**Background**

We rent palletizing cells to packers for a few weeks or months at a time. Each customer has different operators, and our units get knocked, overrun and moved often. We need a floor-standing six-axis palletizing arm with a gripper for cartons. It will run from our existing six-axis control cabinets.

**Goals**

- Carry 165 kg at the tool flange, gripper included, with a reach of 2,655 mm from the swing axis to the wrist centre.
- Stack 450 cartons an hour. The carton is 870 × 300 × 295 mm, weighs 15 kg and has taped seams. Cartons stand side by side without gaps.
- Set cartons down in either direction, 1.2 to 2.2 m from the swing axis, from an empty pallet 150 mm high to a stack 1,800 mm high.
- Serve a full turn around the base.
- Hold each carton with at least four times its weight.
- Survive a run into the swing stop at 100°/s with full load at full reach. The castings must stay sound, and the repair must not need the arm lifted off.

**Constraints**

- 200 units a year, at a unit cost of no more than €40,000 without the cabinet.
- Fixed footprint no larger than 1.2 × 1.2 m, on M20 floor anchors.
- No more than 1,800 kg complete, so that our forklifts can move it.
- Tool flange to ISO 9409-1-125-6-M10, because customers also fit their own tools.
- Supply is 400 V from the cabinet and air at 6 bar. All lines enter at the base.
- Packing halls are dusty, so joints and gears must be closed against dust.
- All axes must hold their position when power is lost.

---

The axes are J1 (swing), J2 (shoulder), J3 (elbow), and J4 to J6 (wrist).

## Decisions

**1. The load cases.** The payload weighs 165 × 9.81 = 1,619 N. With the arm stretched out, the flange is 2.558 m from J2 and 1.515 m from J3. The payload alone therefore asks 4,140 N m of J2 and 2,450 N m of J3. The third case is the overrun at J1.

**2. Links and pedestal follow the stack.** The lower arm is 1,075 mm long. The wrist centre lies 1,280 mm ahead of J3 and 225 mm above it. J2 sits 312 mm out from J1 and leans to 76°, so the reach is 312 + 1,075 sin 76° + √(1,280² + 225²) = 2,655 mm.

On top of an 1,800 mm stack the wrist must stand at 2,210 mm. With the base on the floor it would get there only out to 2,120 mm. A 580 mm pedestal brings that to about 2,480 mm. It is welded from plate and sawn tube, which suits the cost aim better than a tall casting.

**3. Springs share J2's load.** The motor and reducer give J2 4,900 N m. The payload takes 4,140 of that before the arm's own weight counts.
- A counterweight giving 6,000 N m at 0.6 m would weigh about 1,000 kg and break the mass limit.
- Two nested springs in a swinging can pull a crank pin at 200 mm radius instead. They give about 13 kN upright. At full lean, 178 mm further, they give 30 kN, or 6,000 N m.

J2 is then left with an estimated 4,250 N m.

**4. The wrist motors sit behind the elbow.** Three motors of 9.5 kg at the wrist would load J3 with 28.5 × 9.81 × 1.28 = 358 N m. Behind the elbow they relieve it by 68 N m. The difference of 426 N m is more than J3 has spare. Three concentric tubes, Ø70, Ø48 and Ø25, carry the drive forward. The price is more gears and a wrist whose axes are coupled, which the controller must correct.

**5. Torque, axis by axis.**

| Axis | Needs | Motor and ratio | Rated |
|---|---|---|---|
| J1 | acceleration only | 22 N m × 176 | 3,200 N m |
| J2 | 4,250 N m (estimate) | 30 N m × 219 | 4,900 N m |
| J3 | 3,750 N m (estimate, own weight included) | 22 N m × 219 | 4,140 N m |
| J4, J5 | 1,619 N × 0.215 m = 348 N m at the flange | 8 N m × 139 and 137 | 940 N m |
| J6 | load off its axis | 8 N m × 88 | 490 N m, or 1,619 N at 0.30 m |

- The reducer limits J2. The motors limit J1, J3, J4 and J5, after losses. J6 is rated below both its motor and its reducer.
- Each cycloidal reducer brings the joint's angular-contact bearings and a lip seal. Only J5 has a second support, a ball bearing on its far side.
- J2 and J3 share one reducer, J1 and J3 one motor, and the wrist axes another. Fewer types serve cost and a rental firm's spares.
- J1's motor stands 160 mm off the axis and drives a hollow gear. A motor on the axis would block the cables.

**6. Iron near the floor, aluminium at the elbow.** Base, turret, lower arm and wrist are ductile iron. The lower arm is a box about 280 × 156 mm with 10 mm walls. Some 10,300 N m at J2 stresses it to about 17 MPa. The forearm is A356, 12 mm thick. In iron its tube alone would add about 30 kg half a metre out, costing J3 some 150 N m.

**7. A swing stop that moves and folds.** A 50 mm dog against a fixed 50 mm block would stop about 9° short on each side, and the full turn would be lost. The block therefore slides 11° each way in a curved track, which allows about 182° each way.

At each end a 50 × 30 × 4 steel tube folds over 35 mm at about 160 kN and takes 5.6 kJ. The model's keeper stops the block after about 8 mm of this, so its window must be 5° longer at each end. A hydraulic damper could take the energy too, but a sawn tube serves the cost aim. J2 and J3 stop on polyurethane buffers.

**8. Grip from above.** Side clamps would need gaps between cartons. A 900 mm bar with a 20 mm foam pad has 66 cells of Ø20. At 0.4 bar below atmosphere they hold 66 × 314 mm² × 0.04 MPa = 830 N. The foam follows the tape, and a Ø1.5 restrictor in each cell limits what a leak can draw.

**9. Cables through the middle.** The harness enters at the base, makes a U in the pedestal and rises through an 80 mm pipe on J1. On that axis 690 mm of it stands free, so half a turn twists it by about 260° a metre. The harness then passes J2 and J3 in loops. A conduit takes air and valve lines round the wrist.

## Bought parts

Servo motors with brakes and absolute encoders, reducers, bearings, seals, buffers, sockets, clamps, and the ejector with its valves and vacuum switch. The brakes close when power is lost.

## Making, at 200 a year

- **Iron castings and forearm:** sand-cast round cores, then milled. The reducer seats are ground, or honed in the forearm.
- **Pedestal:** laser-cut plate and sawn tube, welded. The top is ground afterwards.
- **Gears:** 42CrMo4. Spur teeth are hobbed and bevel teeth milled, then induction-hardened. A gear shop grinds the spur flanks and laps the bevel pairs.
- **Pins, rod, piston and spacers:** turned.
- **Gear case:** milled from aluminium plate.
- **Gripper:** sawn extrusions and slotted profile under a laser-cut plate. The plate also has a clamping knob.

## Assembly and service

1. Weld and paint the pedestal, and fit the cable clamps.
2. Build base, J1 reducer, stop, centre gear, turret and pipe as one unit. Set it on two dowels.
3. Add the J1 motor, J2 drive and lower arm.
4. Close the balancer in a press. An M16 screw through its lid jacks the rod until the pins slide in; a breather then replaces it.
5. Fit the forearm with its J3 drive.
6. Slide in the drive tubes from behind, outermost first, then fit gear case and motors.
7. Fit the wrist, then the tool, and lay the harness.
8. Fill with grease and master each joint with a pin gauge.

After an overrun, eight keeper screws give access to the folded tube. The arm stays in place.

## Check against the brief

- **Reach 2,655 mm:** met.
- **Payload 165 kg:** to be tested. J3 has only about 390 N m spare. With the arm level, a full load centred more than about 240 mm beyond the flange exceeds its rating.
- **Stacking zone:** reach met by geometry, out to about 2,470 mm at both heights. Paths at the near edge of an empty pallet are to be tested: there the forearm can hang almost straight down, which lines up J4 and J6.
- **450 cartons an hour:** to be tested. The planned cycle is 7.6 s, or 473 an hour. With J1 at 130°/s it would be 7.1 s, or 507, but J1 is held to 110°/s for the sake of its stop, and the half turn out and back takes 0.5 s longer. Gripping and releasing aren't planned yet and must fit into the 0.4 s left of 8 s.
- **Full turn:** met, 360° in control.
- **Grip:** 5.6 times the carton's weight by calculation. A test must show that the ejector keeps at least 0.29 bar on leaking cartons, for four times.
- **Overrun at 100°/s:** to be tested once the keeper's window is longer. The tube is sized for 120°/s, but J1's drive could run at 130°/s. There the arm brings 5.6 × (130/120)² = 6.6 kJ, which could break the stop and let the arm swing on towards people. ISO 10218-1 wants the stop to hold at top speed with full load, so J1 is limited to 110°/s in the controller, where customers can't raise it. Before release the overrun must be tested at that speed. It then brings 5.6 × (110/120)² = 4.7 kJ, about a sixth less than the tube should take. A drive still pushing at its 8,000 N m peak adds 8,000 × 35/328 = 850 J. That leaves almost nothing, so the tube must take more.
- **Footprint:** met, 1,000 mm square, with eight M20 anchors.
- **Mass:** met by estimate, 1,525 kg of 1,800. The forklift brackets aren't in the model yet, only their threads.
- **Flange:** met, six M10 on a 125 mm circle.
- **Supply:** 400 V and 6 bar enter at the base. The buyer's cabinet data must still confirm motor currents, 90 V brakes and encoders.
- **Brakes:** holding isn't shown. At the motor J2's must hold 4,250 / 219 = 19 N m, J3's 17 N m and the wrist's 7 N m each at rated load, which the motor order must state.
- **Dust:** missed at the balancer, whose four pivot bushes need seals. J1 to J6 have lip seals, to be tested.
- **Cost:** not costed. Quotes must be added up against €40,000 before release. Shared drives, the welded pedestal and the folding tubes serve it.

Known weak spots:
- The springs reach 600 and 650 MPa at full lean, so the spring maker presets them by pressing them solid.
- The conduit bends tightly near the ends of J4's and J6's travel, so full travel on these two axes is missed. Before release a trial has to show how far the conduit bears it, and those ranges must be narrowed to that in the controller. The model doesn't yet have these narrower ranges.

design.py (build123d, millimetres) builds the pieces and their assembly, and ends with product, the parts list, where each made piece names the folder of its shop programs. Its other words: bodies: what moves as one, the first standing still; joins: how the copies of a body hold; joints: a tree, each at 0 in the pose drawn; stops: copies that meet at the end of a range; loops: pins that close a linkage; couples: gears, screws, belts and cables; followers: pushed along until they touch; springs: their two ends; order: each copy with the way it comes from, and how far; show: about six seconds of the product at work; stands: false if it is held, hung or bolted down; mounted: what a wall, door or bench holds; pushed: stays until it is moved on; yearly: how many are made in a year; spec: the ratings, loads, sizes and flows of such a product; drives: what moves each axis; tools: tool points with their payload; harnesses: wires and cables with their ends, holds and runs, cut to length. Part 1 of 5:

FILE: design.py
"""Six-axis palletizing arm, 165 kg at 2,655 mm, on a welded pedestal, with a vacuum bar gripper."""

import functools
import math
from contextlib import contextmanager

from build123d import *


# ---------------------------------------------------------------- skeleton
PEDESTAL_H, PEDESTAL_TURN, TOOL_TURN = 580, -39, -38
J2_OUT, J2_UP, LOWER_ARM, ELBOW_UP, FOREARM, FLANGE_OUT = 312, 670, 1075, 225, 1280, 215

# ---------------------------------------------------------------- standards
PITCH = {3: 0.5, 4: 0.7, 5: 0.8, 6: 1, 8: 1.25, 10: 1.5, 12: 1.75, 16: 2, 20: 2.5, 30: 2}
CLEAR = {3: 3.4, 4: 4.5, 5: 5.5, 6: 6.6, 8: 9, 10: 11, 12: 13.5, 16: 17.5, 20: 24}
HEAD = {3: (5.5, 2.5), 4: (7, 3), 5: (8.5, 4), 6: (10, 5), 8: (13, 6), 10: (16, 8), 12: (18, 10), 16: (24, 14), 20: (30, 17)}
BEARINGS = {"6003": (17, 35, 10), "6904": (20, 37, 9), "6805": (25, 37, 7), "6806": (30, 42, 7), "6810": (50, 65, 7), "6210": (50, 90, 20),
            "6812": (60, 78, 10), "6013": (65, 100, 18), "6915": (75, 105, 16), "6828": (140, 175, 18)}
KEYS = {6: (20, 3.5)}  # DIN 6885 A: length, depth in the shaft
SHIMS, SHIM_T = {17: 22, 20: 28, 50: 62}, 0.5  # bore: outside; picked by thickness to set each bevel gear's mounting distance
SLIP, TIGHT, EDGE = 0.04, 0.02, 0.5  # play of a spigot and grip of a bearing seat, on the diameter; lead-in chamfer
BACKLASH = 0.1  # of each spur gear. After hardening, a gear shop grinds the spur flanks and laps the bevel pairs
RING_LEAD, PLUG = (3, 20), 10  # length and angle of the lead-in on a seat that an O-ring enters; thread of the grease plugs
BUFFERS = {"Shoulder": (60, 20, 10, 12), "Elbow": (70, 50, 12, 16)}  # polyurethane: diameter, height, thread and length of the stud
STOCK, TOOLING_D, DRAFT = 4, 8, math.tan(math.radians(1.5))  # on castings
# A dowel that only clocks a piece about another dowel or a spigot stands in a slot: its play across, its room to each end, and a blind slot's depth
SLOT_PLAY, SLOT_FREE, SLOT_DEPTH = 0.02, 1, 14
DATUM, DATUM_DEPTH = 6, 8  # a reamed hole on each side of every joint; a pin gauge lines the pair up for mastering


def polar(r, angle, about=(0, 0)):
    return about[0] + r * math.cos(math.radians(angle)), about[1] + r * math.sin(math.radians(angle))


def ring(pcd, count, start=0, about=(0, 0)):
    return [polar(pcd / 2, start + 360 * k / count, about) for k in range(count)]


def four(a, b, about=(0, 0)):
    return [(about[0] + i * a, about[1] + j * b) for i, j in ((1, 1), (-1, 1), (-1, -1), (1, -1))]


def oblong(a0, a1, b0, b1, r=0):
    return [(a0, b0, r), (a1, b0, r), (a1, b1, r), (a0, b1, r)]


def octagon(flats, r=0):
    return [(*p, r) for p in ring(flats / math.cos(math.pi / 8), 8, 22.5)]


# ---------------------------------------------------------------- pedestal
PLATE_W, PLATE_T, TOP_T = 1000, 20, 19.6  # the top is ground flat after welding
POST_H = PEDESTAL_H - PLATE_T - TOP_T
CORNER_POST, MIDDLE_POST, POST_WALL, POST_R = (160, 60), (160, 80), 5, 8
CORNER_AT, MIDDLE_AT = (410, 460), 312
GUSSET, GUSSET_NOSE, GUSSET_T = 150, 15, 15
ANCHORS, ANCHOR_D = four(430, 250) + four(250, 430), 22
# The trunk drops through the top plate, turns in a U under two clamps, and rises along J1's axis
SERVICE_D, TRUNK_DROP, TRUNK_LEGS = 440, 340, [(170, 0), (0, 0)]

# ---------------------------------------------------------------- base: x points to the connector box
FOOT_T, FOOT_SEAT, BASE_TOP, CONE_R, CONE_TOP_R = 35, 25, 232, 298, 270
FOOT = [(380, -312, 0), (380, 312, 0), (150, 312, 60), (100, 302, 60), (-200, 302, 60), (-255, 312, 60), (-318, 312, 15), (-352, 278, 15),
        (-352, 180, 40), (-385, 105, 25), (-385, -105, 25), (-352, -180, 40), (-352, -278, 15), (-318, -312, 15), (-255, -312, 60),
        (-200, -302, 60), (100, -302, 60), (150, -312, 60)]
BASE_BOLTS, BASE_PINS, BASE_PIN_D, WASHER_T = four(230, 274) + four(270, 234), [(-316, -208), (-316, 208)], 20, 3
BOX_BACK, BOX_FACE, BOX_TOP, BOX_HALF, EAR_T, COVER_T = 380, 472, 212, 298, 28, 3
STRAPS, STRAP_SCREWS, STRAP_T = [(433, -284), (433, 284)], [(-15, 0), (15, 0)], 4
COVER_SCREWS = [(x + along, y) for x, y in STRAPS for along, _ in STRAP_SCREWS]
# rectangular heavy-duty housings to EN 175301-801, sizes 24B and 10B; half sizes along x and z
SOCKETS = {"Power": dict(at=(440, 80), flange=(21.5, 70), screws=(16, 65), window=(17.5, 56)),
           "Signal": dict(at=(423, 175), flange=(46.5, 21.5), screws=(41.5, 16), window=(32.5, 17.5))}
SOCKET_SCREWS, SOCKET_BACK, AIR_INLET = [q for s in SOCKETS.values() for q in four(*s["screws"], s["at"])], 30, (398, 60)
BATTERY_AT, BATTERY_SCREWS = (-190, 125), 55
TUNNEL_TOP, BOX_FLOOR, BASE_CLAMP = 155, 18, ("Trunk", (415, 45), 55)
# the earth bar and the frame's earth screw sit on a milled pad that is left bare; places are (y, z)
EARTH_PAD, EARTH_FACE, EARTH_AT, EARTH_BAR_AT = (128, 256, 122, 150), BOX_BACK + 3, (139, 136), (202, 136)
EARTH_BAR, EARTH_WAYS, EARTH_PITCH, EARTH_SCREWS = (100, 14, 10), 9, 8, [(-43, 0), (43, 0)]
BOSS_FACE, BOSS_TOP, DRAIN_L = 306, 190, 110
PLUG_AT, COVER_PADS = (436, 0), [(436, -104), (436, 104)]
# The J1 stop is a block that the turret's dog pushes along a curved track, so that J1 turns 182 degrees each way
TRACK, TRACK_DEPTH, STOP_SHIFT, STOP_FOOT, STOP_PAD = (294, 362), 34, 11, 6, 9  # radii; the last three are degrees about J1, from the middle outward
TRACK_R, TRACK_END, STOP_BLOCK, FOOT_PLAY = sum(TRACK) / 2, STOP_SHIFT + STOP_FOOT + STOP_PAD, (50, 55), 0.3
# Each pad is a steel tube that folds over 35 mm at about 160 kN: 5.6 kJ, which is the arm with 165 kg at full reach and 120 degrees a second
PAD_TUBE, PAD_ANGLES = (50, 30, 4), [s * (TRACK_END - STOP_PAD / 2) for s in (1, -1)]
PAD_SCREWS = [polar(TRACK_R, a) for a in PAD_ANGLES]
KEEPER, KEEPER_T = (276, BOX_BACK - 0.5), 8
KEEPER_SCREWS = [polar(r, a) for r in (285, 370.5) for a in (-21, -7, 7, 21)]
STRIP_AT, STRIP_SCREWS = (446, 105), [(0, -60), (0, 60)]

# ---------------------------------------------------------------- servo motors: z = 0 is the flange face, the shaft points to +z
MAIN = dict(flats=174, flange=20, corner=232, spigot=114.3, pcd=200, m=12, shaft=32, out=58, key=10, rotor=90)
MOTORS = {"J1": dict(MAIN, length=203, kw=4.5, nm=22, kg=23), "J2": dict(MAIN, length=253, kw=5.5, nm=30, kg=29), "J3": dict(MAIN, length=203, kw=4.5, nm=22, kg=23),
          "Wrist": dict(flats=130, flange=12, corner=166, spigot=110, pcd=145, m=8, shaft=24, out=42, key=8, rotor=62, length=130, kw=2.5, nm=8, kg=9.5)}
CAP_H, CAP_BOSS, CAP_BOSS_H, CAP_WALL = 12, 78, 40, 3
POWER_SOCKET, SIGNAL_SOCKET, SOCKET_H = 62, 20, 3  # from the motor's rear face

# ---------------------------------------------------------------- cycloidal reducers: z = 0 is the output face, the input lies toward -z
J1_MOTOR_ANGLE = -95
ARM_BOLTS = [polar(95, 120 * k + a) for k in range(3) for a in (57, 79, 101, 123)]
# o_ring: z of a ring round the case; face_ring: (diameter, z) of one in an end face of the output; port: z of the grease outlet in the case
REDUCERS = {
    "J1": dict(output=360, body=410, flange=470, length=150, face=-14, rim=(-54, -24), pcd=440, count=16, m=12, kg=85, nm=4000, ratio=35.6,
               hollow=[(92, -102), (131, 0)], bolts=ring(310, 12, J1_MOTOR_ANGLE)[1:], bolt=16, face_ring=(100, -150), port=-116),
    "Arm": dict(output=240, body=280, flange=325, length=130, face=-14, rim=(-78, -50), pcd=303, count=16, m=12, kg=55, nm=4900, ratio=219, o_ring=-88,
                hollow=[(57, -56), (30, 0)], bolts=ARM_BOLTS, bolt=16, thread=28, face_ring=(150, 0)),
    "J4": dict(output=168, body=190, flange=224, length=88, face=-5, rim=(-56, -41), pcd=207, count=12, m=8, kg=16, nm=1000, ratio=65, o_ring=-64,
               hollow=[(73, -24), (54, -16), (78, 0)], bolts=ring(146, 12, 15), bolt=10, face_ring=(110, 0), port=-32),
    "J5": dict(output=168, body=200, flange=244, length=58, face=-4, rim=(-58, -44), pcd=226, count=12, m=8, kg=13, nm=1000, ratio=65,
               hollow=[(41, 0)], bolts=[polar(60, 32 * k) for k in range(-4, 5)], bolt=10, face_ring=(138, 0)),
    "J6": dict(output=130, body=156, flange=192, length=52, face=-4, rim=(-16, -4), pcd=177, count=12, m=6, kg=8, nm=600, ratio=41, o_ring=-28,
               hollow=[(41, -6)], bolts=ring(102, 6, -11) + ring(102, 6, 11), bolt=8, thread=15)}
J1_SPIGOT_RING, PIPE_L, PIPE_BORE = -3, 214, 80

# ---------------------------------------------------------------- turret: z from the base's underside
J1_MODULE, J1_PINION, J1_GEAR, J1_TEETH_AT, J1_UNDERCUT = 2.5, 21, 107, (292, 317), (41, 5)
J1_MOTOR_AT = polar(J1_MODULE * (J1_PINION + J1_GEAR) / 2, J1_MOTOR_ANGLE)
J1_FACE, TABLE_R, TABLE_UNDER, DECK, J1_MOTOR_SEAT = 286, 300, 280, 358, 455
J2 = (J2_OUT, J2_UP)
J2_MOTOR_SEAT, J2_SEAT, J2_FACE, SHOULDER_R = -45, 40, 118, 192  # along y
BALANCER_Y, CRANK, TRUNNION = 150, 200, (-322, 684)
TRUNNION_GAP, TRUNNION_OUT = 162, 218  # from the balancer's plane
THRUST_PAD = 62  # each flanged bush of the balancer runs on a pad that is faced through its bore
CHEEK = [(-232, 330, 0), (200, 330, 0), (200, 838, 0), (-200, 762, 0), (-352, 722, 30), (-366, 650, 30), (-236, 455, 60)]
FAR_ARM = [(-225, 318, 10), (70, 318, 10), (70, 425, 30), (-85, 450, 120), (-285, 740, 35), (-378, 685, 35), (-225, 440, 60)]
STOP_ANGLES, STOP_R, LUG_ANGLE, LUG_W, STOP_Y = (137, -27), 228, 63, 60, 14  # about J2, from +x toward +z
NECK = [(300, (70, 262, -150, 60, 70)), (400, (118, 300, -112, 50, 50)), (500, (138, 375, -103, 41, 30)), (600, (142, 452, -101, 39, 20))]
NECK_WALL, NECK_FLOOR, NECK_HOLES = 20, 352, [(250, 444), (212, 412)]  # a closed box; the holes bear its core and pass the J2 cables
PINION_ROOM, STOOL_D, NECK_DRAIN = 66, 104, (224, -47)
J1_PORTS, J2_PORTS = [polar(115, 182)], [polar(108, 0, J2)]  # grease inlets; the outlets lie beyond the reducers
# two walls tie the far trunnion arm to the cheek under the balancer: x, and the outline in (y, z)
CRADLE_T, CRADLE = 22, [(-212, [(-50, 326), (330, 326), (330, 572), (296, 572, 10), (215, 478, 90), (85, 478, 90), (4, 572, 10), (-50, 572)]),
                        (-92, [(-50, 345), (330, 345), (330, 430), (290, 430, 30), (250, 415, 30), (-50, 415)])]
TABLE_RIBS = (-24, 0, 112, 134)
# The stop dog is a T that is let into the rim: the pocket's ends take the blow, and its shoulders keep the block from tipping
DOG_AT, DOG_FLANGE, DOG_NOSE, DOG_FLOOR, DOG_PLAY = (302, 0), (40, 116, 32), (50, 38), TABLE_UNDER + 20, 0.1
DOG_SCREWS, DOG_GRIP, DOG_LUG = [(0, -44), (0, 44)], 19, [(262, -96, 6), (331, -76, 14), (331, 76, 14), (262, 96, 6)]
J1_DATUM, J2_DATUM = (20, -286), (10, 103)  # through the table's rim; y on the turret and on the arm
BASE_DATUM, DRAIN_AT = (-J1_DATUM[0], -J1_DATUM[1]), (0, J1_FACE + REDUCERS["J1"]["port"])
TOP_THREADS, FORK_THREADS = [(-188, -52), (-138, -52)], [(s * 145 + k * 27, 358) for s in (1, -1) for k in (-1, 0, 1)]
TABLE_HOLES, CHEEK_HOLES = [polar(266, a) for a in (-75, -35, 22, 70, 172, 210, 255)], [(60, 690), (-170, 690), (-90, 480), (501, 537)]
TABLE_SEAT = (14, 301)  # a flat is cored under the skirt at each tooling hole, for the drill and the screw's head: diameter and z
TURRET_CLAMPS, CLAMP_PAD = [("Trunk", polar(130, 55), 55), ("Arm", polar(258, 52), 55)], 372

# ---------------------------------------------------------------- lower arm: origin on J2, J3 straight above
ARM_NEAR, ARM_FAR, ARM_WALL, ARM_WEB, DISH = 120, 276, 10, 37, 296
ARM_MID, J3_FACE, HUB_COVER_AT, HUB_COVER_T = (ARM_NEAR + ARM_FAR) / 2, 148, 250, 2
HUB_COVER = [(0, 0), (78, 0), (92, 10), (DISH / 2 - 4, 10)]  # its outer face: the middle is sunk
ARM_OUTLINE = [(-184, -184, 183), (188, -184, 183), (209, 560, 4000), (202, 1000, 500), (152, 1243, 165), (-168, 1243, 165), (-168, 1020, 165),
               (-64, 820, 500), (-80, 330, 420), (-184, 90, 183)]
ARM_ROOM = [(-178, 85, 14), (183, 50, 14), (199, 560, 3000), (192, 960, 300), (178, 1035, 14), (0, 1035, 14), (-122, 955, 14), (-54, 820, 200), (-70, 330, 430)]
ARM_WINDOWS, ARM_CLAMPS = [(60, 415), (60, 675)], [(45, 240), (60, 850)]
ARM_PADS = [(160, 235), (160, 335), (160, 760), (160, 860), (-25, 760), (-35, 860)]
HUBS, HUB_HOLES = [((0, 0), J2_FACE), ((0, LOWER_ARM), J3_FACE)], ring(96, 4, 45)
GATE_PAD, LUG_RIBS = -186, (208, 250)
ARM_DATUMS = [(173, (J2_DATUM[1], 0)), (-167, (150, LOWER_ARM))]  # x of the mouth, and (y, z)
FORK_GAP, FORK_OUT = 24, 66  # from the balancer's plane
STRIKER = [(20, 170), (20, 264, 6), (-75, 264)]  # a horn on the arm's back, as it stands to the forearm when it meets the rear J3 buffer
STOP_RIBS = [((205, 785), 180), ((-100, 863), -29)]  # behind the places that the J3 buffers strike: root and heading

# ---------------------------------------------------------------- balancer: origin between the trunnions, z toward the crank pin
CAN_R, CAN_WALL, CAN_BACK, CAN_FRONT, CAN_FLANGE, FRONT_PLATE_T = 135, 10, -199, 300, 290, 25
CAN_BOLTS, LID_SCREWS, PIN_SCREWS = ring(280, 8, 22.5), ring(150, 6, 30), ring(68, 4, 45)
GREASE_HOLES = ring(304, 2)
PIN_D, EYE_AT = 40, math.hypot(J2_OUT - CRANK - TRUNNION[0], J2_UP - TRUNNION[1])
ROD_D, PISTON_AT, PISTON_T, EYE_SHANK = 50, -162, 18, 92
CAN_FLOOR, LID_T, ROD_NUT_T, ROD_END = -186, 15, 15, CAN_BACK + 2
GUIDE_BACK, GUIDE_COLLAR, GUIDE_BUSH, WIPER = -90, 8, (55, 20), (58, 5)  # outside and length of the rod's two bushes and its wiper
EYE_BACK = round(EYE_AT) - EYE_SHANK - EYE_AT
EYE_OUTLINE = [(EYE_BACK, -27), (-52, -27, 20), (-26, -44, 40), (44, -44, 43), (44, 44, 43), (-26, 44, 40), (-52, 27, 20), (EYE_BACK, 27)]
# Bar springs: 600 and 650 MPa at full lean, where they are 46 and 38 longer than solid; EN 13906-1 allows about 800 when they are solid
# step: how far each one's seats stand above the faces of piston and front plate
SPRINGS = {"Outer": dict(wire=25, outer=240, coils=7.5, free=604, step=0), "Inner": dict(wire=20, outer=180, coils=9.5, free=574, step=8)}
SPRING_PLAY, SPRING_PILOT, SEAT_RECESS, GUIDE_COLLAR_D = 1.5, 33, 110, 80
LEDGE_FROM, LEDGE_T = 112, 8  # the front plate is cut back where the lower arm leans over it

# ---------------------------------------------------------------- forearm: origin on J3; points across it are (y, z)
J4 = (0, ELBOW_UP)
TUBE_R, FOREARM_WALL, FOREARM_BACK, J4_SEAT, J4_FACE = 112, 12, -116, 947, 1003
J3_MOTOR_SEAT, J3_SEAT = -15, 70
FOREARM_ROWS = [(-110, 314, 125, 2.6), (-20, 315, -30, 3.6), (70, 317, -100, 4.5), (160, 319, -48, 4.5), (250, 322, 12, 4), (340, 325, 56, 3.4),
                (430, 329, 87, 2.8), (520, 332, 105, 2.3), (610, 335, 112, 2), (700, 337, 113, 2), (790, 337, 113, 2), (870, 337, 113, 2),
                (951, 337, 113, 2)]  # x, top, underside, fullness of the belly
WRIST_MODULE, WRIST_PINION, WRIST_WHEEL, WHEEL_W, CASE_BACK = 2, 35, 75, 13, -180
WRIST_DRIVES = {"J4": (205, -131), "J5": (125, -147), "J6": (297, -163)}  # motor's angle about J4, x of its wheel's back
WRIST_MOTORS = [polar(WRIST_MODULE * (WRIST_PINION + WRIST_WHEEL) / 2, a, J4) for a, _ in WRIST_DRIVES.values()]
CASE_OUTLINE = [(y, ELBOW_UP + z, 25) for y, z in ((10, 159), (-132, 159), (-168, 30), (-168, -114), (-20, -167), (116, -167), (116, 50))]
CASE_PLATE = 14  # the motor plate stands out round the case's wall
CASE_WALL = [(y, ELBOW_UP + z, 21) for y, z in ((8, 155), (-129, 155), (-164, 29), (-164, -111), (-19, -163), (116, -163), (116, 46))]
CASE_SIDE = CASE_WALL[2][0]
CASE_FLANGE = CASE_WALL[:3] + [(CASE_SIDE, 120, 25), (116, 120, 6), CASE_WALL[-1]]
J3_BOSS_R, RELIEF_ANGLE = 162, 31  # the gear case is bevelled where it passes the J3 reducer
CASE_SCREWS = [(y, ELBOW_UP + z) for y, z in ((96, -10), (50, 88), (-140, 36), (-32, -88))]
BOSS_HOLES = [polar(108, a) for a in (0, 90, 180, 270)]  # hold the casting on the mill, then serve as grease ports
CASE_INLET, CASE_OUTLET, CASE_DOWELS = polar(58, 5, J4), (-128, 239), [(96, 255), (-148, 215)]  # the outlet is at (x, z) in the near side
BULKHEAD, J4_SEAL, J4_INLET = (870, 890), (90, 858, 10), (902, ELBOW_UP)  # the back wall of J4's grease room; its seal's outside, x and width
# Two cast lugs on the far side carry the J3 buffers, which the lower arm meets at -80 and 151 degrees. Each takes 1 kJ in 22 mm, with about 100 kN.
# Each has a seat (x, z) and its buffer's heading. A lug is a T: width and thickness of the seat, thickness of the web, and length
J3_STOPS, J3_BACK_STOP, J3_STOP_Y, J3_LUG, J3_LUG_TOP = [((330, 200), 260), ((70, 231), 180)], 151, 158, (74, 26, 34, 100), 196
J3_DATUM, J4_DATUM, J5_DATUM, J6_DATUM = 22, (925, -262), (35, 80), (-172, 8)  # along the joint's axis, on the link before and behind it
FLANGE_HOLES = [(-150, 150), (-115, 355), (0, 362)]
POSTS, TOP_PADS, PAD_TOP = (-16, 199), (340, 435, 585, 895), 346
ELBOW_PAD, SIDE_FACE, SIDE_CLAMP, SIDE_PAD = (110, 324), -128, (-64, 175), -112
EQUIPMENT_PADS = [ELBOW_PAD] + [(x, PAD_TOP) for x in TOP_PADS]
# A stub that carries a drive tube has a relief, an involute spline of 20 degrees, and a pilot that enters first
SPLINES, SPLINE_PLAY = {"J4": (1, 62), "J5": (1, 40), "J6": (0.8, 19)}, 0.03  # module, teeth
RELIEF_L, SPLINE_L, PILOT_L, HOB_ROOM = 12, 20, 26, 5  # the last lengthens the relief beside a wheel's journal
# Each end of a tube has a counterbore, the broached teeth, an undercut in which their chips break off, and a honed seat: where each ends
TUBE_MOUTH, BROACH_DEPTH, TUBE_UNDERCUT, TUBE_SEAT, TUBE_STOCK = 9, 33, 39, 66, 0.5
DRIVE_TUBES = {"J4": (70, 59, -86, 872), "J5": (48, BEARINGS["6805"][1] - TIGHT, -113, 987), "J6": (25, 12.5, -129, 1183)}  # outside, pilot, from, to
GROUND_ENDS, TUBE_GRIND = {"J4": 30, "J5": 40, "J6": 270}, 0.05  # the front ends run in a seal or a bearing
# Each wheel's journal carries a bearing and, ahead of it, a lip seal that keeps the gear case's grease out of the forearm.
# The bearing, the z of its shoulder, and the seal's outside and width; only the inner rings are pressed
WHEEL_BEARINGS = {"J4": ("6915", 15, 95, 10), "J5": ("6810", 16, 62, 7), "J6": ("6806", 16, 40, 7)}
REAR_BEARING, WAVE_SPRING = "6904", (36.5, 30, 0.5, 2)  # behind it a wave spring loads all four bearings with 100 N: outside, bore, strip and fitted height
J4_JOURNAL, J5_SEAL = DRIVE_TUBES["J4"][3] - J4_FACE, (62, -33, 8)  # on the J4 reducer's input gear; the seal's outside, z and width

# ---------------------------------------------------------------- wrist: origin at the wrist centre
NECK_R, HEAD_R, J5_FACE, HEAD_FAR, FORK_HALF, FORK_FAR, FAR_FACE, FAR_COVER_H = 58, 74, -52, 53, 62, 69, 97, 44
CROSS_DROP, J6_FACE, WELL_WINDOW = 116, -202, (0, 55.5)
BEVEL_MODULE, BEVEL_FACE, BEVEL_BACKLASH, J5_BEVEL, J6_BEVEL, CROSS_TEETH = 3, 10, 0.16, 25, 17, 58
FAR_OUTLINE = [(-70, -186, 14), (70, -186, 14), (70, 40, 25), (42, 82, 14), (-42, 82, 14), (-70, 40, 25)]
FAR_SCREWS = [(s * x, z) for s in (1, -1) for x, z in ((34, 70), (58, -58), (58, -174))]
RING_HOLES, COLLAR_SCREWS = [polar(112, a) for a in (0, 90, 180)], [(-258, -34), (-258, 34)]
CARTRIDGE_SCREWS, ROUND_COVER_SCREWS = ring(82, 4, 45), ring(194, 6)
KEEL_X, KEEL = -250, -132  # a hose clamp under the neck keeps the J4 loop above the gripper's sweep
HEAD_OUTLET, COVER_PORT, WELL_PORTS = (0, -78), (118, -30), [(0, -140)]  # grease ports
J5_STUB, J5_PILOT, J6_STUB, CROSS_GEAR = 293, 345, 94, (86, 113, 127)  # where the bevel shafts' stubs begin and end; the spur gear's hub, teeth and end
# Where a bevel gear passes or turns, its room is machined (diameter, and up to where), or cored nearly 4 clear of it all round
NECK_BORE, HEAD_BORE, WELL_BORE, CROSS_BORE, NECK_CORE = (82, -184), (86, -24), (70, -126), (65, 12), 87
# the ring on the head's far side, the ends of the bearing and the lip seal in it, and the round cover's spigot
HEAD_BOSS, HEAD_BEARING, HEAD_SEAL, COVER_SPIGOT = (100, 65), (46, 56), (65, 80, 8), (180, 2)
TOOL_BOLTS, TOOL_DOWEL, TOOL_BORE = ring(125, 6, 30), (62.5, 0), 80  # ISO 9409-1-125-6-M10
FLANGE_DOWEL = (0, 50)  # clocks the flange on the J6 reducer

# ---------------------------------------------------------------- tool: origin on the flange face, the bar lies along y
ADAPTER_H, HOSE_RING_AT, TOOL_PLATE_AT, TOOL_PLATE_T, RAIL = 44, -18, -70, 10, 40
ADAPTER_BOLTS, RING_SCREWS = ring(166, 6), ring(172, 4, 45)
RAIL_Y, CROSS_X, RAIL_FROM, RAIL_TO = 132, 120, -140, 322
RAIL_Z = TOOL_PLATE_AT - TOOL_PLATE_T - RAIL / 2
PLATE_SCREWS, CROSS_SCREWS = four(CROSS_X, RAIL_Y) + four(66, RAIL_Y), four(CROSS_X, 78)
BAR_X, BAR_L, BAR_W, BAR_H, BAR_SLOT, END_CAP_T, PAD_T = 263, 900, 120, 60, 40, 10, 20
BAR_PORTS, KNOB_AT = four(53, 17, (0, 27)), (20, -136)
SUCTION = [(x, 40 * k - 420) for x in (-34, 0, 34) for k in range(22)]
GASKET_T, GASKET_SEAT = 2, 1.4  # the gasket lies in a recess of the end cap, whose rim bears on the housing
GASKET = oblong(1.5 - BAR_W / 2, BAR_W / 2 - 1.5, 1.5, BAR_H - 1.5, 5)
GAUGES = [(-16, -432), (16, 432)]
CARTON, TAPES, TAPE = (300, 870, 295), (-326, -109, 109, 326), (48, 60, 0.2)  # the tape's width, length down each side, and thickness

# ---------------------------------------------------------------- terminal box and cable clamps
BOX_PLATE, BOX_PLATE_T, TERMINAL_BOX, TERMINAL_X = (305, 620, -105, 105), 6, (112, 196, 70), 538
BRACKET_T = 10
BOARD, BOARD_HOLES = (70, 80), four(30, 35)
CLAMPS = {"Trunk": (36, 32), "Arm": (30, 28), "Branch": (14, 12), "Hose": (28, 20), "Tray": (28, 16)}  # bore, height of its axis
ORIGIN = ((0, 0),)


# ================================================================ features
def spot(axis, at, h):
    """The point that lies at h along an axis; at is (y, z), (x, z) or (x, y)."""
    return Vector({"x": (h, *at), "y": (at[0], h, at[1]), "z": (*at, h)}[axis])


def level(axis, h):
    return {"x": Plane.YZ.offset(h), "y": Plane.XZ.offset(-h), "z": Plane.XY.offset(h)}[axis]


def outline(corners, inset=0):
    """A closed line through corners (a, b, radius), moved inward by inset."""
    points = [Vector(c[:2]) for c in corners]
    hand = math.copysign(1, sum(p.cross(q).Z for p, q in zip(points, points[1:] + points[:1])))
    turns = []
    for k, corner in enumerate(corners):
        u, v = (points[k] - points[k - 1]).normalized(), (points[(k + 1) % len(points)] - points[k]).normalized()
        angle = math.atan2(u.cross(v).Z, u.dot(v)) * hand
        inward = Vector(0, 0, hand).cross((u + v).normalized())
        tip = points[k] + inward * (inset / math.cos(angle / 2))
        r = max(corner[2] - math.copysign(1, angle) * inset, 0.5) if len(corner) > 2 and corner[2] else 0
        leg = r * abs(math.tan(angle / 2))
        turns.append((tip - u * leg, tip + inward * math.copysign(r / math.cos(angle / 2) - r, angle), tip + v * leg, r))
    edges = []
    for k, (a, m, b, r) in enumerate(turns):
        edges += [Edge.make_line(turns[k - 1][2], a)] + ([Edge.make_three_point_arc(a, m, b)] if r else [])
    return Wire(edges)


def prism(corners, h0, h1, axis="z", mode=Mode.ADD):
    extrude(level(axis, h0) * Face(outline(corners)), abs(h1 - h0), dir=spot(axis, (0, 0), h1 - h0).normalized(), mode=mode)


def drafted(corners, h0, h1, axis="z", inset=0, edge=0, mode=Mode.ADD):
    """An extrusion that narrows from h0 to h1 by the draft; edge rounds its rim at h1."""
    solid = Solid.make_loft([level(axis, h0) * outline(corners, inset), level(axis, h1) * outline(corners, inset + abs(h1 - h0) * DRAFT)], ruled=True)
    add(solid.fillet(edge, solid.faces().sort_by(Axis((0, 0, 0), spot(axis, (0, 0), h1 - h0)))[-1].edges()) if edge else solid, mode=mode)


def turned(profile, axis="z", at=ORIGIN, mode=Mode.ADD):
    """A profile of (radius, h, corner radius) revolved at each place."""
    solid = Solid.revolve(Plane.XZ * Face(outline(profile)), 360, Axis.Z)
    across = {"x": (0, 0.28, 0.96), "y": (0.96, 0, 0.28), "z": (0.96, 0.28, 0)}[axis]
    add([Plane(spot(axis, p, 0), across, spot(axis, (0, 0), 1)) * solid for p in at], mode=mode)


def disc(d, h0, h1, axis="z", at=ORIGIN, mode=Mode.ADD):
    turned(oblong(0, d / 2, h0, h1), axis, at, mode)


def boss(d, h0, h1, axis="z", at=ORIGIN, edge=3, mode=Mode.ADD):
    """A drafted round boss or pocket, d across at its end h1."""
    turned([(0, h0), (d / 2 + abs(h1 - h0) * DRAFT, h0), (d / 2, h1, edge), (0, h1)], axis, at, mode)


def hole(d, h0, h1, axis="z", at=ORIGIN):
    disc(d, h0, h1, axis, at, Mode.SUBTRACT)


def seat(d, mouth, floor, axis="z", at=ORIGIN, lead=(EDGE, 45)):
    """An H7 bore with a lead-in of that length and angle at its mouth."""
    flare, start = lead[0] * math.tan(math.radians(lead[1])), mouth + math.copysign(lead[0], floor - mouth)
    turned([(0, mouth), (d / 2 + flare, mouth), (d / 2, start), (d / 2, floor), (0, floor)], axis, at, Mode.SUBTRACT)


def tapped(m, mouth, end, axis="z", at=ORIGIN):
    """Blind threads, with the core hole drilled three pitches further."""
    core, floor = (m - PITCH[m]) / 2, end + math.copysign(3 * PITCH[m], end - mouth)
    turned([(0, mouth), (m / 2, mouth), (m / 2, end), (core, end), (core, floor), (0, floor)], axis, at, Mode.SUBTRACT)


def stud_hole(kind):
    """The thread for a buffer that stands on z = 0."""
    _, _, m, stud = BUFFERS[kind]
    tapped(m, 0, -stud - 3)


def datum(mouth, axis, at):
    """A mastering hole, from its mouth toward the piece's origin."""
    hole(DATUM, mouth, mouth - math.copysign(DATUM_DEPTH, mouth), axis, [at])


def milled(corners, h0, h1, axis="z"):
    prism(corners, h0, h1, axis, Mode.SUBTRACT)


def sector(r0, r1, half, corner):
    """A piece of a ring, so many degrees to each side of +x, with round corners."""
    inner, outer = ([Vector(*polar(r, s * half)) for s in (-1, 0, 1)] for r in (r0, r1))
    face = Face(Wire([Edge.make_three_point_arc(*outer), Edge.make_line(outer[2], inner[2]), Edge.make_three_point_arc(*inner[::-1]), Edge.make_line(inner[0], outer[0])]))
    return face.fillet_2d(corner, face.vertices())


def stepped(start, outside, inside=(), edge=EDGE):
    """The profile of a turned piece from its steps (diameter, up to z), with every outer corner chamfered."""
    def side(steps):
        return [p for (d, z), z0 in zip(steps, [start] + [s[1] for s in steps]) for p in ((d / 2, z0), (d / 2, z))]

    end, inside = outside[-1][1], list(inside)
    points = [Vector(p) for p in side(outside) + side(inside if inside and inside[-1][1] == end else inside + [(0, end)])[::-1]]
    profile = []
    for k, p in enumerate(points):
        u, v = p - points[k - 1], points[(k + 1) % len(points)] - p
        if edge and p.X and u.cross(v).Z > 0 and min(u.length, v.length) > 2 * edge:
            profile += [p - u.normalized() * edge, p + v.normalized() * edge]
        else:
            profile.append(p)
    return [(p.X, p.Y) for p in profile]


def section(x, half, mid, top, bottom, above=2, below=2):
    """A link's outline across x; above, below: 2 is an ellipse, more is fuller."""
    edges = []
    for way, high, n in ((1, top - mid, above), (-1, mid - bottom, below)):
        rays = [(math.cos(k * math.pi / 16), math.sin(k * math.pi / 16)) for k in range(17)]
        reach = [(abs(c) ** n + abs(s) ** n) ** (-1 / n) for c, s in rays]
        points = [(x, way * half * c * r, mid + way * high * s * r) for (c, s), r in zip(rays, reach)]
        edges.append(Edge.make_spline([Vector(p) for p in points], [Vector(0, 0, w * way * high * math.pi / 16) for w in (1, -1)], parameters=list(range(17)), scale=False))
    return Wire(edges)


def involute(base, radius):
    """The angle by which a flank of 20 degrees has fallen back at that radius, from where it crosses the pitch circle."""
    a, pitch = math.acos(min(base / radius, 1)), math.radians(20)
    return math.tan(a) - a - math.tan(pitch) + pitch


def spur_teeth(module, teeth, z0, z1):
    """Cuts involute gaps, 20 degrees; a tooth stands on +x."""
    r = module * teeth / 2
    base, root = r * math.cos(math.radians(20)), r - 1.25 * module

    def half_gap(radius):
        return math.degrees((math.pi * module / 2 + BACKLASH) / (2 * r) + involute(base, radius))

    low, tip = max(base, root), r + 1.15 * module
    left, right = ([Vector(*polar(q, s * half_gap(q)), z0) for q in (low, (low + tip) / 2, tip)] for s in (1, -1))
    floor = [Vector(*polar(root, s * half_gap(root)), z0) for s in (-1, 1)] if base > root else []
    bottom = [right[0], *floor, left[0]]
    rim = [Edge.make_three_point_arc(*left), Edge.make_line(left[2], right[2]), Edge.make_three_point_arc(*right[::-1]), *map(Edge.make_line, bottom, bottom[1:])]
    gap = Solid.extrude(Face(Wire(rim)), (0, 0, z1 - z0))
    add([Rot(0, 0, 360 * (k + 0.5) / teeth) * gap for k in range(teeth)], mode=Mode.SUBTRACT)


def spline_bore(axis):
    """The outline of an internal spline, which fits its stub's teeth on their flanks."""
    module, teeth = SPLINES[axis]
    r = module * teeth / 2
    flank = [(q, math.degrees((math.pi * module / 2 - BACKLASH + SPLINE_PLAY) / (2 * r) - involute(r * math.cos(math.radians(20)), q)))
             for q in (r - 0.6 * module, r + 0.3 * module, r + 1.2 * module)]
    return [polar(q, 360 * k / teeth + s * a) for k in range(teeth) for s in (-1, 1) for q, a in flank[::-s]]


def spline_core(axis):
    """The hole into which it is broached."""
    module, teeth = SPLINES[axis]
    return round(module * (teeth - 1.3), 1)


def spline_relief(axis):
    """The counterbore before it and the undercut behind it."""
    module, teeth = SPLINES[axis]
    return math.ceil(module * (teeth + 2.4) + 0.5)


def spline_span(start):
    return start + RELIEF_L, start + RELIEF_L + SPLINE_L


def stub(axis, start):
    """The steps of a stub's relief and spline."""
    module, teeth = SPLINES[axis]
    return list(zip((DRIVE_TUBES[axis][1] - 0.2, module * (teeth + 2)), spline_span(start)))


def pressed_stub(axis, start):
    return stub(axis, start) + [(DRIVE_TUBES[axis][1] + 1.5 * TIGHT, spline_span(start)[1] + PILOT_L)]


def on_cone(teeth, inward, height):
    """(radius, z from the apex) on a mitre gear: height above the pitch cone at the heel, carried inward along the face."""
    cone = BEVEL_MODULE * teeth / math.sqrt(2)
    share = (1 - inward / cone) / math.sqrt(2)
    return (cone + height) * share, (cone - height) * share


def bevel_gap(teeth):
    """Half of a tooth gap at the heel: (height above the pitch cone, half width), from root to tip."""
    cone = BEVEL_MODULE * teeth / math.sqrt(2)
    flank = [(cone + h, (math.pi * BEVEL_MODULE / 4 + BEVEL_BACKLASH / 4) / cone + involute(cone * math.cos(math.radians(20)), cone + h))
             for h in (-3.7, -2.8, -2, -1.2, -0.4, 0.4, 1.4, 2.5, 3.7)]
    return [(r * math.cos(a) - cone, r * math.sin(a)) for r, a in flank]


def bevel_head(teeth, bore=0):
    """A straight mitre gear whose apex is the origin; a tooth stands on +x."""
    toe, heel = on_cone(teeth, BEVEL_FACE, -4.5), on_cone(teeth, 0, -7)
    turned([(bore / 2, toe[1]), toe, on_cone(teeth, BEVEL_FACE, BEVEL_MODULE), on_cone(teeth, 0, BEVEL_MODULE), heel, (bore / 2, heel[1])])
    half = [(*on_cone(teeth, 0, h), w) for h, w in bevel_gap(teeth)]

    def rim(share):
        left, right = ([Vector(r, s * w, z) * share for r, z, w in half[::s]] for s in (1, -1))
        return Wire([Edge.make_spline(left), Edge.make_line(left[-1], right[0]), Edge.make_spline(right), Edge.make_line(right[-1], left[0])])

    gap = Solid.make_loft([rim(0.6), rim(1.05)], ruled=True)
    add([Rot(0, 0, 360 * (k + 0.5) / teeth) * gap for k in range(teeth)], mode=Mode.SUBTRACT)
    return heel[1]


def key_seat(d, w, z):
    """A DIN 6885 pocket on +x of a shaft, about z."""
    length, depth = KEYS[w]
    extrude(Plane((d / 2 - depth, 0, z), (0, 0, 1), (1, 0, 0)) * key_shape(length, w), depth + 1, mode=Mode.SUBTRACT)


def key_shape(length, w):
    with BuildSketch() as shape:
        SlotOverall(length, w)
    return shape.sketch


def keyway(d, w, z0, z1):
    milled(oblong(0, d / 2 + keyway_depth(w), -w / 2, w / 2), z0, z1)


def keyway_depth(w):
    return 2.8 if w == 6 else 3.3


def clamp_holes(kind, at=(0, 0), heading=0):
    return [polar(CLAMPS[kind][0] / 2 + 7, heading + side, at) for side in (90, -90)]


def reducer_bolts(size, about=(0, 0)):
    r = REDUCERS[size]
    return ring(r["pcd"], r["count"], 180 / r["count"], about)


def motor_bolts(size, about=(0, 0)):
    return ring(MOTORS[size]["pcd"], 4, 45, about)


def shifted(points, about):
    return [(about[0] + p[0], about[1] + p[1], *p[2:]) for p in points]


def swung(points, angle, about=(0, 0)):
    return [(*polar(p[1], angle + 90, polar(p[0], angle, about)), *p[2:]) for p in points]


def dowel_slot(d, at, toward=(0, 0)):
    """The outline of a slot for a dowel, which points at the piece's other register."""
    half = (d + SLOT_PLAY) / 2
    return swung(oblong(-half - SLOT_FREE, half + SLOT_FREE, -half, half, d / 2 - 0.2), math.degrees(math.atan2(toward[1] - at[1], toward[0] - at[0])), at)


# ================================================================ pedestal
def make_floor_plate():
    with BuildPart() as p:
        prism(four(PLATE_W / 2, PLATE_W / 2), 0, PLATE_T)
        fillet(p.edges().filter_by(Axis.Z), 8)
        hole(ANCHOR_D, 0, PLATE_T, at=ANCHORS)
    return p.part


def make_top_plate():
    with BuildPart() as p:
        prism(four(PLATE_W / 2, PLATE_W / 2), 0, TOP_T)
        fillet(p.edges().filter_by(Axis.Z), 8)
        hole(20, 0, PLATE_T, at=BASE_BOLTS)
        hole(BASE_PIN_D, 0, PLATE_T, at=BASE_PINS)
        hole(SERVICE_D, 0, PLATE_T)
    return p.part


def post(w, d):
    with BuildPart() as p:
        with BuildSketch():
            RectangleRounded(w, d, POST_R)
            RectangleRounded(w - 2 * POST_WALL, d - 2 * POST_WALL, POST_R - POST_WALL, mode=Mode.SUBTRACT)
        extrude(amount=POST_H)
        hole(7, 0, -d, "y", [(0, POST_H / 2)])  # weld vent
    return p.part


def make_corner_post():
    return post(*CORNER_POST)


def make_middle_post():
    return post(*MIDDLE_POST)


def make_gusset():
    with BuildPart() as p:
        prism([(10, 0), (GUSSET - 4, 0), (GUSSET - 4, GUSSET_NOSE), (GUSSET_NOSE, GUSSET), (0, GUSSET), (0, 10)], -GUSSET_T / 2, GUSSET_T / 2)
    return p.part


def make_trunk_bracket():
    """Welded to the rear middle post; its origin lies beside J1's axis"""
    half, root = 35, MIDDLE_AT - MIDDLE_POST[1] / 2
    with BuildPart() as p:
        prism([(-half, -half, 8), (root, -half), (root, half), (-half, half, 8)], 0, BRACKET_T)
        hole(6, 0, BRACKET_T, at=[q for at in TRUNK_LEGS for q in clamp_holes("Trunk", at, 90)])
    return p.part


# ================================================================ base
@functools.cache
def base_casting():
    wing = [(BOX_BACK, -BOX_HALF, 0), (BOX_BACK, BOX_HALF, 0), (364, BOX_HALF, 0), (331, 199, 20), (205, 138, 0),
            (205, -138, 0), (331, -199, 20), (364, -BOX_HALF, 0)]
    with BuildPart() as p:
        drafted(FOOT, -STOCK, FOOT_T)
        turned([(0, -STOCK), (CONE_R + 1, -STOCK), (CONE_R - 1, 68, 30), (CONE_TOP_R, BASE_TOP + STOCK, 8), (0, BASE_TOP + STOCK)])
        drafted(wing, -STOCK, BOX_TOP + STOCK)
        drafted([(190, -176), (345, -204), (345, 204), (190, 176)], -STOCK, 150, edge=10)  # shoulders between the cone and the box
        drafted(oblong(-345, -280, -90, 90, 8), FOOT_T - 1, FOOT_T + 12)
        prism(oblong(*EARTH_PAD, 4), BOX_BACK - 10, EARTH_FACE + STOCK, "x")
        ear = [(BOX_BACK - 10, BOX_HALF, 2), (BOX_FACE, BOX_HALF, 5), (BOX_FACE, BOX_HALF - EAR_T, 5), (BOX_BACK, BOX_HALF - EAR_T, 10)]
        prism(ear + [(x, -y, r) for x, y, r in ear[::-1]], -STOCK, BOX_TOP + STOCK)
        drafted(oblong(-50, 95, 240, BOSS_FACE, 10), -STOCK, BOSS_TOP, edge=5)
        turned([(0, -STOCK), (282, -STOCK), (252, 197, 20), (198, 197, 4), (197, BASE_TOP + STOCK), (0, BASE_TOP + STOCK)], mode=Mode.SUBTRACT)
        drafted(oblong(200, BOX_BACK + 40, -112, 112, 20), -STOCK, TUNNEL_TOP, edge=12, mode=Mode.SUBTRACT)  # cable tunnel
        drafted([(275, -150, 16), (358, -191, 16), (358, 191, 16), (275, 150, 16)], -STOCK, TUNNEL_TOP - 1, mode=Mode.SUBTRACT)
        prism(oblong(BOX_BACK - 8, BOX_FACE - 6, 10 - BOX_HALF, BOX_HALF - 10), -STOCK, BOX_FLOOR)
        for s in SOCKETS.values():
            milled([(*q, 3) for q in four(*s["window"], s["at"])], BOX_HALF, BOX_HALF - EAR_T - 2, "y")
    return p.part


def make_base():
    with BuildPart() as p:
        add(base_casting())
        milled(four(500, 400), -STOCK, 0)
        milled(oblong(-404, -384, -50, 50, 9.9), 0, FOOT_T)  # the gate is dressed here
        hole(2 * CONE_R, BASE_TOP, BASE_TOP + STOCK)
        seat(REDUCERS["J1"]["body"], BASE_TOP, 190)
        tapped(12, BASE_TOP, BASE_TOP - 23, at=reducer_bolts("J1"))
        hole(CLEAR[20], 0, FOOT_T, at=BASE_BOLTS)
        hole(BASE_PIN_D, 0, FOOT_T, at=BASE_PINS)
        hole(44, FOOT_SEAT, FOOT_T, at=BASE_BOLTS + BASE_PINS)
        hole(15, BOSS_FACE, 250, "y", [DRAIN_AT])
        datum(BOSS_TOP, "z", BASE_DATUM)
        # connector box: seat of the cover, track of the J1 stop, and the sockets in its far end
        turned(oblong(KEEPER[0] - 1, 600, BOX_TOP, BOX_TOP + STOCK), mode=Mode.SUBTRACT)
        tapped(6, BOX_TOP, BOX_TOP - 12, at=COVER_SCREWS)
        extrude(Pos(0, 0, BOX_TOP) * sector(*TRACK, TRACK_END, 8), -TRACK_DEPTH, mode=Mode.SUBTRACT)
        tapped(8, BOX_TOP - TRACK_DEPTH, BOX_TOP - TRACK_DEPTH - 15, at=PAD_SCREWS)
        tapped(8, BOX_TOP, BOX_TOP - 20, at=KEEPER_SCREWS)
        tapped(4, BOX_HALF, BOX_HALF - 10, "y", SOCKET_SCREWS)
        hole(16, BOX_HALF, BOX_HALF - 40, "y", [AIR_INLET])
        tapped(6, -BOX_HALF, -BOX_HALF + 12, "y", shifted(STRIP_SCREWS, STRIP_AT))
        # the earth pad, and threads of the battery case and the first clamp
        milled(oblong(*EARTH_PAD), EARTH_FACE, EARTH_FACE + STOCK, "x")
        tapped(6, EARTH_FACE, EARTH_FACE - 14, "x", [EARTH_AT, *shifted(EARTH_SCREWS, EARTH_BAR_AT)])
        tapped(6, BOX_BACK, BOX_BACK - 14, "x", ring(2 * BATTERY_SCREWS, 2, 90, BATTERY_AT))
        hole(6, BOX_FLOOR, 0, at=clamp_holes(*BASE_CLAMP))
    return p.part


def make_connector_cover():
    t, x = COVER_T, BOX_FACE + 2
    with BuildPart() as p:
        prism([(BOX_BACK, BOX_TOP), (x, BOX_TOP, t), (x, 4), (x + t, 4), (x + t, BOX_TOP + t, 2 * t), (BOX_BACK, BOX_TOP + t)], -BOX_HALF, BOX_HALF, "y")
        hole(CLEAR[6], BOX_TOP, BOX_TOP + t, at=COVER_SCREWS)
        hole(44, BOX_TOP, BOX_TOP + t, at=[PLUG_AT])
    return p.part


def make_cover_pad():
    with BuildPart() as p:
        prism(oblong(-18, 18, -25, 25, 3), 0, 5)
    return p.part


def make_cover_strap():
    with BuildPart() as p:
        prism(oblong(-28, 38, -13, 13, 3), 0, STRAP_T)
        hole(CLEAR[6], 0, STRAP_T, at=STRAP_SCREWS)
    return p.part


def stop_foot():
    return sector(TRACK[0] + 0.15, TRACK[1] - 0.15, STOP_FOOT, 3)

def stop_head():
    return [(*q, 6) for q in four(STOP_BLOCK[0] / 2, STOP_BLOCK[0] / 2, (TRACK_R, 0))]


def make_stop_block():
    """z = 0 is the top of the track; its foot slides under the keeper"""
    with BuildPart() as p:
        extrude(Pos(0, 0, -TRACK_DEPTH) * stop_foot(), TRACK_DEPTH - FOOT_PLAY)
        prism(stop_head(), -FOOT_PLAY, STOP_BLOCK[1])
    return p.part


def make_stop_keeper():
    window = STOP_BLOCK[0] / 2 + 1.5
    with BuildPart() as p:
        extrude(sector(*KEEPER, TRACK_END + 0.5, 6), KEEPER_T)
        extrude(sector(TRACK_R - window, TRACK_R + window, TRACK_END - STOP_PAD, 6), KEEPER_T, mode=Mode.SUBTRACT)
        hole(CLEAR[8], 0, KEEPER_T, at=KEEPER_SCREWS)
    return p.part


def make_stop_pad():
    """The crush tube at each end of the track, renewed after an overrun; its ends point at the origin"""
    w, h, wall = PAD_TUBE
    with BuildPart() as p:
        prism(oblong(TRACK_R - w / 2, TRACK_R + w / 2, 0, h, 2 * wall), -w, w, "y")
        milled(oblong(TRACK_R - w / 2 + wall, TRACK_R + w / 2 - wall, wall, h - wall, wall), -w, w, "y")
        prism([(0, 0), polar(400, -STOP_PAD / 2), polar(400, STOP_PAD / 2)], 0, h, mode=Mode.INTERSECT)
        hole(CLEAR[8], 0, wall, at=[(TRACK_R, 0)])
        hole(14, h - wall, h, at=[(TRACK_R, 0)])
    return p.part


def dog_flange(play=0):
    return [(*q, 10) for q in four((DOG_FLANGE[0] - play) / 2, (DOG_FLANGE[1] - play) / 2)]


def make_stop_dog():
    """z = 0 lies on the floor of its pocket, and the nose points to +z"""
    t, (nose, length) = DOG_FLANGE[2], DOG_NOSE
    with BuildPart() as p:
        prism(dog_flange(DOG_PLAY), 0, t + length)
        for s in (1, -1):
            milled(oblong(-nose, nose, s * nose / 2, s * DOG_FLANGE[1]), t, t + length)
        hole(CLEAR[12], 0, t, at=DOG_SCREWS)
        hole(20, DOG_GRIP, t, at=DOG_SCREWS)
    return p.part


def make_guard_strip():
    with BuildPart() as p:
        prism(oblong(-20, 20, -80, 80, 3), 0, 6)
        hole(CLEAR[6], 0, 6, at=STRIP_SCREWS)
    return p.part


def make_cable_pipe():
    """Keeps the harness out of the J1 grease"""
    with BuildPart() as p:
        turned(stepped(-6, [(124, 0), (90, PIPE_L)], [(PIPE_BORE, PIPE_L)], 1.5))
        hole(CLEAR[6], -6, 0, at=ring(109, 4))
    return p.part


def make_pipe_bush():
    """A plastic mouth at each end of the pipe keeps the turning harness off the steel"""
    r = PIPE_BORE / 2 + 0.05
    with BuildPart() as p:
        turned([(r - 4, -12), (r - 2, -15), (r - 1, -15), (r, -14), (r, 0), (44, 0), (44, 8), (r, 8), (r - 3, 6), (r - 4, 3)])
    return p.part


def make_centre_gear():
    z0, z1 = J1_TEETH_AT
    with BuildPart() as p:
        turned(stepped(z0, [(J1_MODULE * (J1_GEAR + 2), z1), (149, z1 + 3), (140 + TIGHT, z1 + 21)], [(130, z0 + 3), (100, z0 + 13), (128, z1 + 21)]))
        spur_teeth(J1_MODULE, J1_GEAR, z0, z1)
        hole(CLEAR[6], z0, z0 + 13, at=ring(115, 6))
    return p.part


def make_j1_pinion():
    """z = 0 is the motor's flange face; a draw bolt holds it on the keyed shaft."""
    z1, z0 = (J1_MOTOR_SEAT - z for z in J1_TEETH_AT)
    with BuildPart() as p:
        turned(stepped(12, [(52, 80), (44, z0 - 2), (J1_MODULE * (J1_PINION + 2), z1 + 2)], [(MAIN["shaft"], MAIN["out"])]))
        hole(J1_UNDERCUT[0], MAIN["out"] - J1_UNDERCUT[1], MAIN["out"])  # the keyway's chips break off here
        hole(CLEAR[10], MAIN["out"], 140)
        hole(18, 140, z1 + 2)
        for d, z in ((52, 79), (J1_MODULE * (J1_PINION + 2), z0 - 2)):  # square edges beside the relief
            turned(oblong(15, d / 2, z, z + 1))
        spur_teeth(J1_MODULE, J1_PINION, z0 - 2, z1 + 2)
        keyway(MAIN["shaft"], MAIN["key"], 12, MAIN["out"])
    return p.part


# ================================================================ turret
def stop_lug(angle):
    """A J2 stop on the shoulder ring: its square flank faces the arm's lug."""
    s = math.copysign(1, angle - LUG_ANGLE)
    return swung([(160, 0), (262, 0, 3), (262, s * 34, 10), *[(r, s * (70 if s > 0 else 112)) for r in (150, 118)]], angle, J2)


def buffer_seat(angle):
    return Plane(spot("y", polar(STOP_R, angle, J2), STOP_Y), z_dir=spot("y", polar(1, angle + math.copysign(90, LUG_ANGLE - angle)), 0))


def neck(inset=0):
    return Solid.make_loft([level("z", z) * outline(oblong(*box[:4], max(box[4], inset + 8)), inset) for z, box in NECK])


@functools.cache
def turret_rooms():
    """The hollow of the neck, the J1 gear chamber with the pinion's pocket, and the ribbed ring under the table"""
    under = TABLE_UNDER - STOCK
    with BuildPart() as hollow:
        add(neck(NECK_WALL))
        milled(four(500, 500), under, NECK_FLOOR)
        hole(2 * SHOULDER_R - 40, -150, 150, "y", [J2])
        for at, out in zip(NECK_HOLES, (-170, 110)):
            disc(44, -30, out, "y", [at])
        disc(54, under - 40, NECK_FLOOR + 5, at=[NECK_DRAIN])
    with BuildPart() as chamber:
        turned([(0, under - 40), (140, under - 40), (139, 321, 3), (84, 321), (84, 335), (51, 335), (51, 346), (47, 346), (47, DECK + 1), (0, DECK + 1)])
        disc(PINION_ROOM, J1_FACE, J1_MOTOR_SEAT + STOCK + 40, at=[J1_MOTOR_AT])  # its floor is level with the reducer's face
    with BuildPart() as skirt:
        turned([(196, under - 40), (279, under - 40), (276, 288, 6), (210, 336, 10), (194, 336, 6)])
        disc(TABLE_SEAT[0], under, TABLE_SEAT[1], at=TABLE_HOLES)
        boss(STOOL_D, 345, under, at=[J1_MOTOR_AT], edge=0, mode=Mode.SUBTRACT)
        hole(54, under - 40, NECK_FLOOR, at=[NECK_DRAIN])
        milled(DOG_LUG, TABLE_UNDER + 2, 345)
        for angle in TABLE_RIBS:
            drafted(swung(oblong(185, 290, -10, 10), angle), 345, TABLE_UNDER + 2, mode=Mode.SUBTRACT)
    return hollow.part, chamber.part, skirt.part


@functools.cache
def turret_casting():
    y = BALANCER_Y
    with BuildPart() as p:
        # shoulder ring and motor shroud, neck, table
        turned([(0, -110), (158, -110, 6), (162, -36, 12), (SHOULDER_R, -32, 8), (SHOULDER_R, J2_SEAT + STOCK), (0, J2_SEAT + STOCK)], "y", [J2])
        turned([(166, 60), (166, -18, 6), (182, -18, 6), (182, 60)], "y", [J2], Mode.SUBTRACT)
        add(neck())
        turned([(0, TABLE_UNDER - STOCK), (TABLE_R, TABLE_UNDER - STOCK), (TABLE_R - 1, 302, 5), (280, 308, 30), (215, DECK, 60), (0, DECK)])
        for angle in STOP_ANGLES:
            prism(stop_lug(angle), -22, J2_SEAT + STOCK, "y")
        # the two arms that carry the balancer, and the cradle between them
        prism(CHEEK, -66, -42, "y")
        prism(shifted([(-116, 0), (116, 0), (116, 205, 90), (-116, 205, 90)], (J1_MOTOR_AT[0], J1_MOTOR_SEAT - 1)), -66, -60, "y", Mode.SUBTRACT)
        prism([(-300, 712, 4), (-200, 738, 0), (190, 812, 0), (190, 832, 0), (-200, 758, 0), (-300, 732, 4)], -44, -16, "y")
        prism(oblong(-208, -118, -70, -26, 6), 745, 780)
        prism(oblong(-378, -340, 612, 668, 8), -64, -44, "y")
        prism([(-215, 60), (60, 60), (60, y + 180), (-215, y + 180)], 322, DECK - 6)
        prism(FAR_ARM, y + TRUNNION_GAP + 2, y + TRUNNION_GAP + 42, "y")
        for x, wall in CRADLE:
            prism(wall, x, x + CRADLE_T, "x")
        for x0, x1, z0, z1 in ((-195, -110, 328, 366), (-40, 50, 328, 366), (-150, -70, 385, 430), (-216, -182, 420, 480)):
            drafted(oblong(x0, x1, z0, z1, 4), y + 198, y + 212, "y")
        for s in (1, -1):
            disc(94, y + s * (TRUNNION_GAP + 2), y + s * (TRUNNION_OUT + STOCK), "y", [TRUNNION])
            disc(THRUST_PAD, y + s * (TRUNNION_GAP - STOCK), y + s * TRUNNION_OUT, "y", [TRUNNION])
        # J1 motor stool, shelf, fork-bracket pads, zero-mark tab and the lug of the stop dog
        boss(STOOL_D, 320, J1_MOTOR_SEAT - 15, at=[J1_MOTOR_AT])
        prism(shifted(oblong(-90, 90, -90, 108, 14), J1_MOTOR_AT), J1_MOTOR_SEAT - 20, J1_MOTOR_SEAT - 1)
        prism(shifted(oblong(-89, 89, -89, 75, 14), J1_MOTOR_AT), J1_MOTOR_SEAT - 2, J1_MOTOR_SEAT + STOCK)
        prism([(-232, -60), (-215, -135, 120), (-92, -200, 0), (-92, -60)], 392, 412)
        prism(oblong(-150, -130, -160, -60), 330, 396)
        for s in (1, -1):
            prism(oblong(s * 145 - 46, s * 145 + 46, 338, 378, 5), -252 - STOCK, -150, "y")
            prism(oblong(s * 125 - 20, s * 125 + 20, 300, 345), -240, -150, "y")
        prism(oblong(-14, 34, -TABLE_R - 8, -TABLE_R + 10, 3), TABLE_UNDER - STOCK, 306)
        drafted(oblong(-52, 62, -276, -240, 5), 300, 324)
        prism(DOG_LUG, TABLE_UNDER - STOCK, DOG_FLOOR + 4)
        loft([level("z", DOG_FLOOR + 4) * Face(outline(DOG_LUG)), level("z", 338) * Face(outline(oblong(245, 322, -58, 58, 10)))], ruled=True)
        prism([(255, 330), (320, 330), (320, 385, 10), (285, 385)], -27, 27, "y")
        for _, at, heading in TURRET_CLAMPS:
            drafted(swung(oblong(-16, 16, -38, 38, 8), heading, at), 298, CLAMP_PAD)
        # rooms: shroud and reducer well, neck, gear chamber, ring, and the cable way to the J1 motor
        turned([(0, -111), (141, -111), (138, J2_MOTOR_SEAT - STOCK, 8), (53, J2_MOTOR_SEAT - STOCK), (53, -20), (136, -20, 4), (136, 60), (0, 60)], "y", [J2], Mode.SUBTRACT)
        add(list(turret_rooms()), mode=Mode.SUBTRACT)
        milled(oblong(J1_MOTOR_AT[0] - 32, J1_MOTOR_AT[0] + 32, 490, 650, 16), -70, -38, "y")
        prism(oblong(J2_OUT - 36, J2_OUT + 36, J2_UP + 124, J2_UP + 150, 8), -114, -48, "y")
        prism(oblong(-36, 40, 728, 766, 4), -69, -60, "y")
    return p.part
